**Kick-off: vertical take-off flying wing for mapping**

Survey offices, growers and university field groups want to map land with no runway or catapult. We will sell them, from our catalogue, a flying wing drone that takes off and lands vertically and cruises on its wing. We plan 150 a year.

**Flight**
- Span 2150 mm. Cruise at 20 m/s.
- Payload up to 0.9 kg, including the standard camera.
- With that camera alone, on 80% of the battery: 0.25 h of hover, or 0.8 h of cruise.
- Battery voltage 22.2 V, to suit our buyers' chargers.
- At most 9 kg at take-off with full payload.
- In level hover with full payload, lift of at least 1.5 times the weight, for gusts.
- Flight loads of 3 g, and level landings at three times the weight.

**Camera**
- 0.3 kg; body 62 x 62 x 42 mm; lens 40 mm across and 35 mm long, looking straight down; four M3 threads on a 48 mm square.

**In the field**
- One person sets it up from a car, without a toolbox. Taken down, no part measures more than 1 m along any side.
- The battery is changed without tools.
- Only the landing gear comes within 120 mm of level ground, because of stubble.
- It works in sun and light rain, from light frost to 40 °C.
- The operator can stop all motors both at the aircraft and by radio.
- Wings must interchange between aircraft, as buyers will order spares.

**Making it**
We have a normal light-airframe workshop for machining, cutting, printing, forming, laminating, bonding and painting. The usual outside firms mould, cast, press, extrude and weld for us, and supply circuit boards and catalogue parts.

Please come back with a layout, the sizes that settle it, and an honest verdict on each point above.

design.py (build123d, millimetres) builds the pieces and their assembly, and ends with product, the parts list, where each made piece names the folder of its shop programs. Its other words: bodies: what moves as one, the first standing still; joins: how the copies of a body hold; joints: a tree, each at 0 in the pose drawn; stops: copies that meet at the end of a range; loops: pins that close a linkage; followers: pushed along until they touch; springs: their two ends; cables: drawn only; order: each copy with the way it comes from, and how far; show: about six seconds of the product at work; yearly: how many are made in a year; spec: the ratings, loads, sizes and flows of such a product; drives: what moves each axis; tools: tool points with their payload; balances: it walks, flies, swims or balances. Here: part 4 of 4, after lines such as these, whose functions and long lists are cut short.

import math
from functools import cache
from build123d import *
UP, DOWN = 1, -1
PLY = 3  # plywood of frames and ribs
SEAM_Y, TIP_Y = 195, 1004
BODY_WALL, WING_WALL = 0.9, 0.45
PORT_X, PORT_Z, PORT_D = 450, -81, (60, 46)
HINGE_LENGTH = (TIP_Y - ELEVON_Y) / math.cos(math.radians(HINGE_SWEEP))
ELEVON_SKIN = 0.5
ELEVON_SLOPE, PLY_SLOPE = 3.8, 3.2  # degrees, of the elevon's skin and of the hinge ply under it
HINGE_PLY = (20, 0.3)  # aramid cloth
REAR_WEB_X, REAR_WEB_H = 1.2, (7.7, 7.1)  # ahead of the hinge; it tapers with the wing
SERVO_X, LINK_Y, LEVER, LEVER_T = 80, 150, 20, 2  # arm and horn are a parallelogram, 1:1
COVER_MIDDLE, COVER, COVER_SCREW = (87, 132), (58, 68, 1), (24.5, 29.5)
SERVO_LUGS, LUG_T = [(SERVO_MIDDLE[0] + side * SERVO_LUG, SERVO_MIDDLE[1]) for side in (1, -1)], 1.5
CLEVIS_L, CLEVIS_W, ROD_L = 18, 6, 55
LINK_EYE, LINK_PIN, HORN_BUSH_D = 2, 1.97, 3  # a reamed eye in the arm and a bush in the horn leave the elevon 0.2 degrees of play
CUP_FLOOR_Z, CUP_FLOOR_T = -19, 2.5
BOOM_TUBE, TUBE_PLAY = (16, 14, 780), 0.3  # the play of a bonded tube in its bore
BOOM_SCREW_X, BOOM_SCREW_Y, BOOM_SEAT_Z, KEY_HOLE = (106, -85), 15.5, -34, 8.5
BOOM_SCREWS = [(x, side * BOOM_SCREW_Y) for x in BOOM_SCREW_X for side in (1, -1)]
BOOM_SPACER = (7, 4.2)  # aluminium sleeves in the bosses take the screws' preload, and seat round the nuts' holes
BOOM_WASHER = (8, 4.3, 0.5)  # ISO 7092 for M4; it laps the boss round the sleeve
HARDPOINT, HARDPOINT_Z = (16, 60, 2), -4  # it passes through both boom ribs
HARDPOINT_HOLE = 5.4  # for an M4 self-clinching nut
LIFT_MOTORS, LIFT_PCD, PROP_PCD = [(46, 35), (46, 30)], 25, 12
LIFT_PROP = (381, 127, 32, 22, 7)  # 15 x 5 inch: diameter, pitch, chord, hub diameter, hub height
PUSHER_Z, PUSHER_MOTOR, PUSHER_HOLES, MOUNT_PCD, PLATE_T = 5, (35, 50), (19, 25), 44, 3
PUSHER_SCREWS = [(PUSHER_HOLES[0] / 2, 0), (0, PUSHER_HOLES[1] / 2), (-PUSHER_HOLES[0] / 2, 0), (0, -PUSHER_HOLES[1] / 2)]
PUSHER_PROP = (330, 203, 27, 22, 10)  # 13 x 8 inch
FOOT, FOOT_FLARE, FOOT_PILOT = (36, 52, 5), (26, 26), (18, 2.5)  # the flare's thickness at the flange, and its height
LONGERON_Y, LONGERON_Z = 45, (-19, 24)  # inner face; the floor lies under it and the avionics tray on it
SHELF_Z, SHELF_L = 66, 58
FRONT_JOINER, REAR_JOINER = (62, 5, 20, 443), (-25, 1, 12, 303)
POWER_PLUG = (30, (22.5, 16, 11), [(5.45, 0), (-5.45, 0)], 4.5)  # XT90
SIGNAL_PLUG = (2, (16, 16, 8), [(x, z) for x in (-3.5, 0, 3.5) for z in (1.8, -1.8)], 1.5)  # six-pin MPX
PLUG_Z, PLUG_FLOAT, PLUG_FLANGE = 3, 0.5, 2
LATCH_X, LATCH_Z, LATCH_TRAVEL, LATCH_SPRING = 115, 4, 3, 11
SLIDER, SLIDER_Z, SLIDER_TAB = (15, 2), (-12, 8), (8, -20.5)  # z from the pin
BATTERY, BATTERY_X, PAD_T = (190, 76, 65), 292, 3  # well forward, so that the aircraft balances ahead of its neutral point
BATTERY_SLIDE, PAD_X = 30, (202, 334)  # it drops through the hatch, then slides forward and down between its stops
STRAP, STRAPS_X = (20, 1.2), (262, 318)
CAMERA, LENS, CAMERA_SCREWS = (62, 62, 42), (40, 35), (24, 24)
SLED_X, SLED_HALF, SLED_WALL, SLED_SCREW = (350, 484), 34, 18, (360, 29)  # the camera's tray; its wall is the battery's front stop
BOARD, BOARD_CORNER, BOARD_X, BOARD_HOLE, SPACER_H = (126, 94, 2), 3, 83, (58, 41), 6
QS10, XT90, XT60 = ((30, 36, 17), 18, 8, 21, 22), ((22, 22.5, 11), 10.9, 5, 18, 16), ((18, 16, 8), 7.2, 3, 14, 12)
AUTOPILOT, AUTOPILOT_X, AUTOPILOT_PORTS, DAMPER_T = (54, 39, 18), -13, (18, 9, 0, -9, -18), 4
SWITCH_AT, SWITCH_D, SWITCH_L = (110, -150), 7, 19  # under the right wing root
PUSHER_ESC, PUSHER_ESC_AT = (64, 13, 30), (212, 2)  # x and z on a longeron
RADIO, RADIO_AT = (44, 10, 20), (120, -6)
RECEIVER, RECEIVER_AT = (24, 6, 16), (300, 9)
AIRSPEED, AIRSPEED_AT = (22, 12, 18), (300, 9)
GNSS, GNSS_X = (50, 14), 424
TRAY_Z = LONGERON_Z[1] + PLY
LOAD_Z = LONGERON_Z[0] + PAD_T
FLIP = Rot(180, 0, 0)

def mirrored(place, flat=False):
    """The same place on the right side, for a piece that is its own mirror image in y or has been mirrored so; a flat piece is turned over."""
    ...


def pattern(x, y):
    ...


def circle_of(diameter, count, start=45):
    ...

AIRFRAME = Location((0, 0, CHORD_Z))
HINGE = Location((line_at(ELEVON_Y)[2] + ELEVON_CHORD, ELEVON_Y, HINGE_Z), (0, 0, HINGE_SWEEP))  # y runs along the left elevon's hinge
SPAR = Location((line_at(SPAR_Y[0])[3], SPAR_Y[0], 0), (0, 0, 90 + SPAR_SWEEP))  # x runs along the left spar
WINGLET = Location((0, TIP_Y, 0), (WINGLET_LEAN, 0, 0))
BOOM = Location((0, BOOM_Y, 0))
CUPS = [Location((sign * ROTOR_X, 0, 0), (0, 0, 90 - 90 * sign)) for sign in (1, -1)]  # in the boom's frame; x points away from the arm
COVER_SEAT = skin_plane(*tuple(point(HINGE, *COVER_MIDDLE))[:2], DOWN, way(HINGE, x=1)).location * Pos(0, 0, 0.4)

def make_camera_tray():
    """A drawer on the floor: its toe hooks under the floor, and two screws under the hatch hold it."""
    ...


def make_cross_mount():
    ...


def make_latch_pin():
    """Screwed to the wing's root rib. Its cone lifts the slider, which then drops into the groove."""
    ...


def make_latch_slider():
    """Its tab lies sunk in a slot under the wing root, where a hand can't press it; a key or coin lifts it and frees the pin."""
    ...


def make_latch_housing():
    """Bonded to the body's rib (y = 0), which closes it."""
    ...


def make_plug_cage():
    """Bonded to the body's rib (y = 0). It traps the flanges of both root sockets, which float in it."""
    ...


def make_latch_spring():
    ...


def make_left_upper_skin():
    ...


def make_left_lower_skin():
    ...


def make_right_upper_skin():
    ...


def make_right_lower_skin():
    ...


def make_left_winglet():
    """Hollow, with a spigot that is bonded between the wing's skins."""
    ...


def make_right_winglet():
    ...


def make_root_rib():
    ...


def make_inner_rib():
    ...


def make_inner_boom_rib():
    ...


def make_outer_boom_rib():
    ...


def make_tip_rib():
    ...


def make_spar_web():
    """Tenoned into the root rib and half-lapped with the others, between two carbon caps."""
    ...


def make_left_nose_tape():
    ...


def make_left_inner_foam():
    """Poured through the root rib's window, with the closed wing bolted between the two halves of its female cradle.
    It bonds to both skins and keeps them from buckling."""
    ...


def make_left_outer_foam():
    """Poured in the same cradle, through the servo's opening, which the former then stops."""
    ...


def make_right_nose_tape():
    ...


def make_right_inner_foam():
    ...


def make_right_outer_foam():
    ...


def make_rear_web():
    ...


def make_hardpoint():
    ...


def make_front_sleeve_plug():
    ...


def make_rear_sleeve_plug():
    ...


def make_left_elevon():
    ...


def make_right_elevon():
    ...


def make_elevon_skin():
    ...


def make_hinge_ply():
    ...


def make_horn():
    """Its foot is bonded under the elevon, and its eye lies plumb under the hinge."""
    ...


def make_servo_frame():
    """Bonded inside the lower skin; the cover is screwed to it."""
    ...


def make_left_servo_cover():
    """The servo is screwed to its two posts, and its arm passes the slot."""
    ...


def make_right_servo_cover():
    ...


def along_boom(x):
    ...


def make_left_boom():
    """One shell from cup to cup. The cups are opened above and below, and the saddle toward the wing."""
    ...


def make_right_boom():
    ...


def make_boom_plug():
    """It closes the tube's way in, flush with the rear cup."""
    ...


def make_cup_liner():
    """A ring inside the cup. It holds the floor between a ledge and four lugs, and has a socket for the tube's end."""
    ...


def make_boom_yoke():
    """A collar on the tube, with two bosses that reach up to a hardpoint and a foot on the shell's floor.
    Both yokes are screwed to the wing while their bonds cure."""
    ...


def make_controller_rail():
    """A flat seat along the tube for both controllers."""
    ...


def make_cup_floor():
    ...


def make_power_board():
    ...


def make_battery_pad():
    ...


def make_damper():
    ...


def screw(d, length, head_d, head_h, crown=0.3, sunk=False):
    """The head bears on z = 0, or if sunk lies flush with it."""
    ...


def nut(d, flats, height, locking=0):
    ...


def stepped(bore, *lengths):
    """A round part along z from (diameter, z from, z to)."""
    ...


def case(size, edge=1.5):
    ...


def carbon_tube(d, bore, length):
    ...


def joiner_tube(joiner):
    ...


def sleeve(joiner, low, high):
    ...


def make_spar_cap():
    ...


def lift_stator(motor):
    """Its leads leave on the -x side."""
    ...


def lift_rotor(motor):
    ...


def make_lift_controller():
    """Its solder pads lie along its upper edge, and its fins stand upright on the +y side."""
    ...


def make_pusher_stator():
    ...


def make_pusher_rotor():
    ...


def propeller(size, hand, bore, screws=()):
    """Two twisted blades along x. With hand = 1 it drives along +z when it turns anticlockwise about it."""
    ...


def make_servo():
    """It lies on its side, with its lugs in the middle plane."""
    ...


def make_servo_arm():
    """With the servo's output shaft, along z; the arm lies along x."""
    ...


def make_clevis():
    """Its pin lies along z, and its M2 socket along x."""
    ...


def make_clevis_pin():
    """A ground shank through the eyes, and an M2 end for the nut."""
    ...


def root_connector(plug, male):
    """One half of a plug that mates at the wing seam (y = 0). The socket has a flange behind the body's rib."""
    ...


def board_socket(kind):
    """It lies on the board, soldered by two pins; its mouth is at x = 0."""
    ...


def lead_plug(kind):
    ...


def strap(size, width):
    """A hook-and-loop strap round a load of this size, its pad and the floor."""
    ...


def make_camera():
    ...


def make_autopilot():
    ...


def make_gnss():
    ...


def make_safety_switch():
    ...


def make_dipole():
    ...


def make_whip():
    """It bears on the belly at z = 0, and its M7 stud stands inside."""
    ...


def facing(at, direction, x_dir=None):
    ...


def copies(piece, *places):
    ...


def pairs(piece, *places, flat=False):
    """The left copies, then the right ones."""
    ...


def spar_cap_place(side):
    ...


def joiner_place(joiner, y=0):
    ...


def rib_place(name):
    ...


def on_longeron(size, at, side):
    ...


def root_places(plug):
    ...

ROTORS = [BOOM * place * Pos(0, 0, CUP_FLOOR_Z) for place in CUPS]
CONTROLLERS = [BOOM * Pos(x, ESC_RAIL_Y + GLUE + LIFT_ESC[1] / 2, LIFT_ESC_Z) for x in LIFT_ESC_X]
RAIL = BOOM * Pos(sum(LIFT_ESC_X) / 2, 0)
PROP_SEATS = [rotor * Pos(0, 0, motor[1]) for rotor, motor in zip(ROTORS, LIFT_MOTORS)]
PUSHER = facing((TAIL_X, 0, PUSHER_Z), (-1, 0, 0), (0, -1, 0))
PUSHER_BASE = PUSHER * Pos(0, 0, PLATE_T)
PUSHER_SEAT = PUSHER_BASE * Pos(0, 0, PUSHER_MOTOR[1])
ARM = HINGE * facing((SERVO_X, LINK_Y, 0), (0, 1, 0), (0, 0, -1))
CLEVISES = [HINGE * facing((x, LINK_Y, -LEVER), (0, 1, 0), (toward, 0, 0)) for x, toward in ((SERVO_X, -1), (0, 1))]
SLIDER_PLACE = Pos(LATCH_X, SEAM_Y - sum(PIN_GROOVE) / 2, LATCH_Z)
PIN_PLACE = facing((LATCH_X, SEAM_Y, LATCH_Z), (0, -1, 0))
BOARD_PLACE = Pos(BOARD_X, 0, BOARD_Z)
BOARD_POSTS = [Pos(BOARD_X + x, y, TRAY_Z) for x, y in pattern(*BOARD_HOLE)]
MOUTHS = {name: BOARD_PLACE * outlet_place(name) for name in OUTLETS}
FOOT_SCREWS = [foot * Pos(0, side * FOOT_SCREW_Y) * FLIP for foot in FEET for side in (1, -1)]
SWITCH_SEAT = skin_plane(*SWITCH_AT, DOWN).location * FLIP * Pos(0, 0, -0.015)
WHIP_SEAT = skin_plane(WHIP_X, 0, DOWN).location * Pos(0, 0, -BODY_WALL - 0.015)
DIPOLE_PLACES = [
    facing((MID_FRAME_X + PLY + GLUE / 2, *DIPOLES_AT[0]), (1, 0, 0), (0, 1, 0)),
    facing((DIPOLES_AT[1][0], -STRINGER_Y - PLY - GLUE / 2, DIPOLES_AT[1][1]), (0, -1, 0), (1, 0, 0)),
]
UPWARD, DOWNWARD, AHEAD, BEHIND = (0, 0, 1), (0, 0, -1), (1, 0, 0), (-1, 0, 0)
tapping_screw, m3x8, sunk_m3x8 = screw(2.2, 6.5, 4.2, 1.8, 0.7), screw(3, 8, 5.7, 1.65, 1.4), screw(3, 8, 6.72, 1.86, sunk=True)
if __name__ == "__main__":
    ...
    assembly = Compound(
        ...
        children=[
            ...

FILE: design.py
            *pairs(stepped(4.3, (9, 0, 0.8)), *(place * Pos(0, 0, FOOT[2]) for place in FOOT_SCREWS)),  # Skid washer
            *pairs(screw(4, 12, 7, 4), *(place * Pos(0, 0, FOOT[2] + 0.8) for place in FOOT_SCREWS)),  # Skid screw
            *copies(joiner_tube(FRONT_JOINER), joiner_place(FRONT_JOINER)),  # Front joiner
            *copies(joiner_tube(REAR_JOINER), joiner_place(REAR_JOINER)),  # Rear joiner
            *copies(sleeve(FRONT_JOINER, 0.5 - SEAM_Y, SEAM_Y - 0.5), joiner_place(FRONT_JOINER)),  # Front body sleeve
            *copies(sleeve(REAR_JOINER, 0.5 - SEAM_Y, SEAM_Y - 0.5), joiner_place(REAR_JOINER)),  # Rear body sleeve
            *copies(make_latch_housing(), *(Location((LATCH_X, sign * (SEAM_Y - PLY), LATCH_Z), (0, 0, 90 - 90 * sign)) for sign in (1, -1))),  # Latch housing
            *pairs(make_latch_slider(), SLIDER_PLACE),  # Latch slider
            *pairs(make_latch_spring(), SLIDER_PLACE * Pos(0, 0, SLIDER_Z[1])),  # Latch spring
            *copies(root_connector(POWER_PLUG, False), *root_places(POWER_PLUG)),  # Power socket
            *copies(root_connector(SIGNAL_PLUG, False), *root_places(SIGNAL_PLUG)),  # Signal socket
            *copies(make_plug_cage(), *(Location((0, sign * (SEAM_Y - PLY), PLUG_Z), (90 - 90 * sign, 0, 0)) for sign in (1, -1))),  # Plug cage
            AIRFRAME * PUSHER * make_cross_mount(),  # Cross mount-1
            AIRFRAME * PUSHER_BASE * make_pusher_stator(),  # Pusher stator-1
            AIRFRAME * PUSHER_BASE * make_pusher_rotor(),  # Pusher rotor-1
            *copies(sunk_m3x8, *(PUSHER * Pos(x, y, 0.09) * FLIP for x, y in PUSHER_SCREWS)),  # Pusher screw
            *copies(m3x8, *(PUSHER_BASE * Pos(x, y) for x, y in circle_of(MOUNT_PCD, 4))),  # Mount screw
            AIRFRAME * PUSHER_SEAT * propeller(PUSHER_PROP, -1, 6.05),  # Pusher propeller-1
            AIRFRAME * PUSHER_SEAT * Pos(0, 0, PUSHER_PROP[4]) * stepped(6.4, (12, 0, 1.6)),  # Propeller washer-1
            AIRFRAME * PUSHER_SEAT * Pos(0, 0, PUSHER_PROP[4] + 1.6) * nut(6, 10, 5.2, 7),  # Propeller nut-1
            AIRFRAME * Pos(sum(PAD_X) / 2, 0, LONGERON_Z[0]) * make_battery_pad(),  # Battery pad-1
            AIRFRAME * Pos(BATTERY_X, 0, LOAD_Z + BATTERY[2] / 2) * case(BATTERY, 3),  # Battery-1
            *copies(strap(BATTERY, STRAP[0]), *(Pos(x, 0, LOAD_Z) for x in STRAPS_X)),  # Battery strap
            AIRFRAME * Pos(0, 0, LONGERON_Z[0]) * make_camera_tray(),  # Camera tray-1
            *pairs(screw(3, 12, 6.72, 1.86, sunk=True), Pos(*SLED_SCREW, LOAD_Z - 0.09)),  # Camera tray screw
            AIRFRAME * Pos(PORT_X, 0, LOAD_Z) * make_camera(),  # Camera-1
            *copies(sunk_m3x8, *(Pos(PORT_X + x, y, LONGERON_Z[0] + 0.09) * FLIP for x, y in pattern(*CAMERA_SCREWS))),  # Camera screw
            AIRFRAME * BOARD_PLACE * make_power_board(),  # Power board-1
            AIRFRAME * MOUTHS["battery"] * board_socket(QS10),  # Battery socket-1
            AIRFRAME * MOUTHS["battery"] * lead_plug(QS10),  # Battery plug-1
            *copies(board_socket(XT90), MOUTHS["left"], MOUTHS["right"]),  # Wing feed socket
            *copies(lead_plug(XT90), MOUTHS["left"], MOUTHS["right"]),  # Wing feed plug
            AIRFRAME * MOUTHS["pusher"] * board_socket(XT60),  # Pusher feed socket-1
            AIRFRAME * MOUTHS["pusher"] * lead_plug(XT60),  # Pusher feed plug-1
            *copies(stepped(3.2, (6, 0, SPACER_H)), *BOARD_POSTS),  # Board spacer
            *copies(screw(3, 16, 5.7, 1.65, 1.4), *(post * Pos(0, 0, SPACER_H + BOARD[2]) for post in BOARD_POSTS)),  # Board screw
            *copies(nut(3, 5.5, 2.4, 4), *(post * Pos(0, 0, -PLY) * FLIP for post in BOARD_POSTS)),  # Board nut
            AIRFRAME * Pos(AUTOPILOT_X, 0, TRAY_Z) * make_damper(),  # Damper-1
            AIRFRAME * Pos(AUTOPILOT_X, 0, TRAY_Z + DAMPER_T) * make_autopilot(),  # Autopilot-1
            AIRFRAME * SWITCH_SEAT * make_safety_switch(),  # Safety switch-1
            AIRFRAME * SWITCH_SEAT * Pos(0, 0, BODY_WALL + 0.03) * nut(SWITCH_D, 10, 1.8),  # Switch nut-1
            AIRFRAME * Pos(GNSS_X, 0, SHELF_Z + PLY) * make_gnss(),  # GNSS-1
            AIRFRAME * on_longeron(PUSHER_ESC, PUSHER_ESC_AT, 1) * case(PUSHER_ESC),  # Pusher controller-1
            AIRFRAME * on_longeron(AIRSPEED, AIRSPEED_AT, 1) * case(AIRSPEED),  # Airspeed sensor-1
            AIRFRAME * on_longeron(RADIO, RADIO_AT, -1) * case(RADIO),  # Radio-1
            AIRFRAME * on_longeron(RECEIVER, RECEIVER_AT, -1) * case(RECEIVER),  # Receiver-1
            *copies(make_dipole(), *DIPOLE_PLACES),  # Dipole
            AIRFRAME * WHIP_SEAT * make_whip(),  # Whip antenna-1
            AIRFRAME * WHIP_SEAT * Pos(0, 0, BODY_WALL + 0.2) * nut(SWITCH_D, 10, 1.8),  # Antenna nut-1
            AIRFRAME * make_left_upper_skin(),  # Left upper skin-1
            AIRFRAME * make_left_lower_skin(),  # Left lower skin-1
            AIRFRAME * WINGLET * make_left_winglet(),  # Left winglet-1
            AIRFRAME * make_right_upper_skin(),  # Right upper skin-1
            AIRFRAME * make_right_lower_skin(),  # Right lower skin-1
            AIRFRAME * mirrored(WINGLET) * make_right_winglet(),  # Right winglet-1
            AIRFRAME * make_left_nose_tape(),  # Left nose tape-1
            AIRFRAME * make_left_inner_foam(),  # Left inner foam-1
            AIRFRAME * make_left_outer_foam(),  # Left outer foam-1
            AIRFRAME * make_right_nose_tape(),  # Right nose tape-1
            AIRFRAME * make_right_inner_foam(),  # Right inner foam-1
            AIRFRAME * make_right_outer_foam(),  # Right outer foam-1
            *pairs(make_root_rib(), rib_place("root")),  # Root rib
            *pairs(make_inner_rib(), rib_place("inner")),  # Inner rib
            *pairs(make_inner_boom_rib(), rib_place("inner boom")),  # Inner boom rib
            *pairs(make_outer_boom_rib(), rib_place("outer boom")),  # Outer boom rib
            *pairs(make_tip_rib(), rib_place("tip")),  # Tip rib
            *pairs(make_spar_web(), SPAR),  # Spar web
            *pairs(make_spar_cap(), spar_cap_place(UP), spar_cap_place(DOWN)),  # Spar cap
            *pairs(make_rear_web(), HINGE * Location((REAR_WEB_X + PLY / 2, HINGE_LENGTH / 2, -HINGE_PLY[1] / 2), (0, 0, 90))),  # Rear web
            *pairs(sleeve(FRONT_JOINER, SEAM_Y + 1, FRONT_JOINER[3] + PLY), joiner_place(FRONT_JOINER)),  # Front wing sleeve
            *pairs(sleeve(REAR_JOINER, SEAM_Y + 1, REAR_JOINER[3] + PLY), joiner_place(REAR_JOINER)),  # Rear wing sleeve
            *pairs(make_front_sleeve_plug(), joiner_place(FRONT_JOINER, FRONT_JOINER[3])),  # Front sleeve plug
            *pairs(make_rear_sleeve_plug(), joiner_place(REAR_JOINER, REAR_JOINER[3])),  # Rear sleeve plug
            *pairs(make_latch_pin(), PIN_PLACE),  # Latch pin
            *pairs(stepped(3.2, (7, 0, 0.5)), PIN_PLACE * FLIP * Pos(0, 0, PLY)),  # Pin washer
            *pairs(screw(3, 10, 5.7, 1.65, 1.4), PIN_PLACE * FLIP * Pos(0, 0, PLY + 0.5)),  # Pin screw
            *copies(root_connector(POWER_PLUG, True), *root_places(POWER_PLUG)),  # Power plug
            *copies(root_connector(SIGNAL_PLUG, True), *root_places(SIGNAL_PLUG)),  # Signal plug
            AIRFRAME * HINGE * make_left_elevon(),  # Left elevon-1
            AIRFRAME * mirrored(HINGE) * make_right_elevon(),  # Right elevon-1
            *pairs(make_elevon_skin(), HINGE * Location((0, 0, HINGE_PLY[1] + ELEVON_SKIN / 2), (0, -ELEVON_SLOPE, 0)), flat=True),  # Elevon skin
            *pairs(make_hinge_ply(), HINGE * Location((0, HINGE_LENGTH / 2, 0), (0, -PLY_SLOPE, 0))),  # Hinge ply
            *pairs(make_horn(), HINGE * Pos(0, LINK_Y, 0)),  # Horn
            *pairs(stepped(LINK_EYE, (HORN_BUSH_D, -LEVER_T / 2, LEVER_T / 2)), CLEVISES[1]),  # Horn bush
            *pairs(make_servo_frame(), COVER_SEAT),  # Servo frame
            AIRFRAME * HINGE * make_left_servo_cover(),  # Left servo cover-1
            AIRFRAME * mirrored(HINGE) * make_right_servo_cover(),  # Right servo cover-1
            *pairs(tapping_screw, *(COVER_SEAT * Pos(x, y, -COVER[2]) * FLIP for x, y in pattern(*COVER_SCREW))),  # Cover screw
            *pairs(make_servo(), HINGE, flat=True),  # Servo
            *pairs(tapping_screw, *(HINGE * Pos(x, y, LUG_T / 2) for x, y in SERVO_LUGS)),  # Servo screw
            *pairs(make_servo_arm(), ARM),  # Servo arm
            *pairs(make_clevis(), *CLEVISES),  # Clevis
            *pairs(make_clevis_pin(), *(clevis * Pos(0, 0, CLEVIS_W / 2) for clevis in CLEVISES)),  # Clevis pin
            *pairs(nut(2, 4, 1.6, 2.2), *(clevis * FLIP * Pos(0, 0, CLEVIS_W / 2) for clevis in CLEVISES)),  # Clevis nut
            *pairs(nut(2, 4, 1.6), *(clevis * facing((CLEVIS_L, 0, 0), AHEAD) for clevis in CLEVISES)),  # Pushrod nut
            *pairs(stepped(0, (2, -ROD_L, 0)), HINGE * facing(((SERVO_X + ROD_L) / 2, LINK_Y, -LEVER), AHEAD)),  # Pushrod
            AIRFRAME * BOOM * make_left_boom(),  # Left boom-1
            AIRFRAME * mirrored(BOOM) * make_right_boom(),  # Right boom-1
            *pairs(carbon_tube(*BOOM_TUBE), BOOM * along_boom(0)),  # Boom tube
            *pairs(make_boom_plug(), BOOM * CUPS[1]),  # Boom plug
            *pairs(make_cup_liner(), *(BOOM * place for place in CUPS)),  # Cup liner
            *pairs(make_boom_yoke(), *(BOOM * Pos(x, 0) for x in BOOM_SCREW_X)),  # Boom yoke
            *copies(make_controller_rail(), RAIL, mirrored(RAIL) * Rot(0, 0, 180)),  # Controller rail
            *pairs(stepped(BOOM_SPACER[1], (BOOM_SPACER[0], BOOM_SEAT_Z, HARDPOINT_Z)), *(BOOM * Pos(x, y) for x, y in BOOM_SCREWS)),  # Boom spacer
            *pairs(make_hardpoint(), *(BOOM * Pos(x, 0, HARDPOINT_Z) for x in BOOM_SCREW_X)),  # Hardpoint
            *pairs(stepped(4, (HARDPOINT_HOLE, -0.9, 0), (7.9, 0, 2)), *(BOOM * Pos(x, y, HARDPOINT_Z + HARDPOINT[2]) for x, y in BOOM_SCREWS)),  # Boom nut
            *pairs(stepped(BOOM_WASHER[1], (BOOM_WASHER[0], -BOOM_WASHER[2], 0)), *(BOOM * Pos(x, y, BOOM_SEAT_Z) for x, y in BOOM_SCREWS)),  # Boom washer
            *pairs(screw(4, 35, 7, 4), *(BOOM * Pos(x, y, BOOM_SEAT_Z - BOOM_WASHER[2]) * FLIP for x, y in BOOM_SCREWS)),  # Boom screw
            *copies(make_lift_controller(), *CONTROLLERS, *(mirrored(place) * Rot(0, 0, 180) for place in CONTROLLERS)),  # Lift controller
            *pairs(make_cup_floor(), *ROTORS),  # Cup floor
            *pairs(lift_stator(LIFT_MOTORS[0]), ROTORS[0]),  # Front lift stator
            *pairs(lift_rotor(LIFT_MOTORS[0]), ROTORS[0]),  # Front lift rotor
            *pairs(lift_stator(LIFT_MOTORS[1]), ROTORS[1]),  # Lift stator
            *pairs(lift_rotor(LIFT_MOTORS[1]), ROTORS[1]),  # Lift rotor
            *pairs(screw(3, 6, 5.5, 3), *(rotor * Pos(x, y, -CUP_FLOOR_T) * FLIP for rotor in ROTORS for x, y in circle_of(LIFT_PCD, 4))),  # Motor screw
            *copies(propeller(LIFT_PROP, -1, 4.05, circle_of(PROP_PCD, 2, 90)), PROP_SEATS[0], mirrored(PROP_SEATS[1])),  # Lift propeller CW
            *copies(propeller(LIFT_PROP, 1, 4.05, circle_of(PROP_PCD, 2, 90)), PROP_SEATS[1], mirrored(PROP_SEATS[0])),  # Lift propeller CCW
            *pairs(screw(3, 12, 5.7, 1.65, 1.4), *(seat * Pos(x, y, LIFT_PROP[4]) for seat in PROP_SEATS for x, y in circle_of(PROP_PCD, 2, 90))),  # Propeller screw
        ]
    )
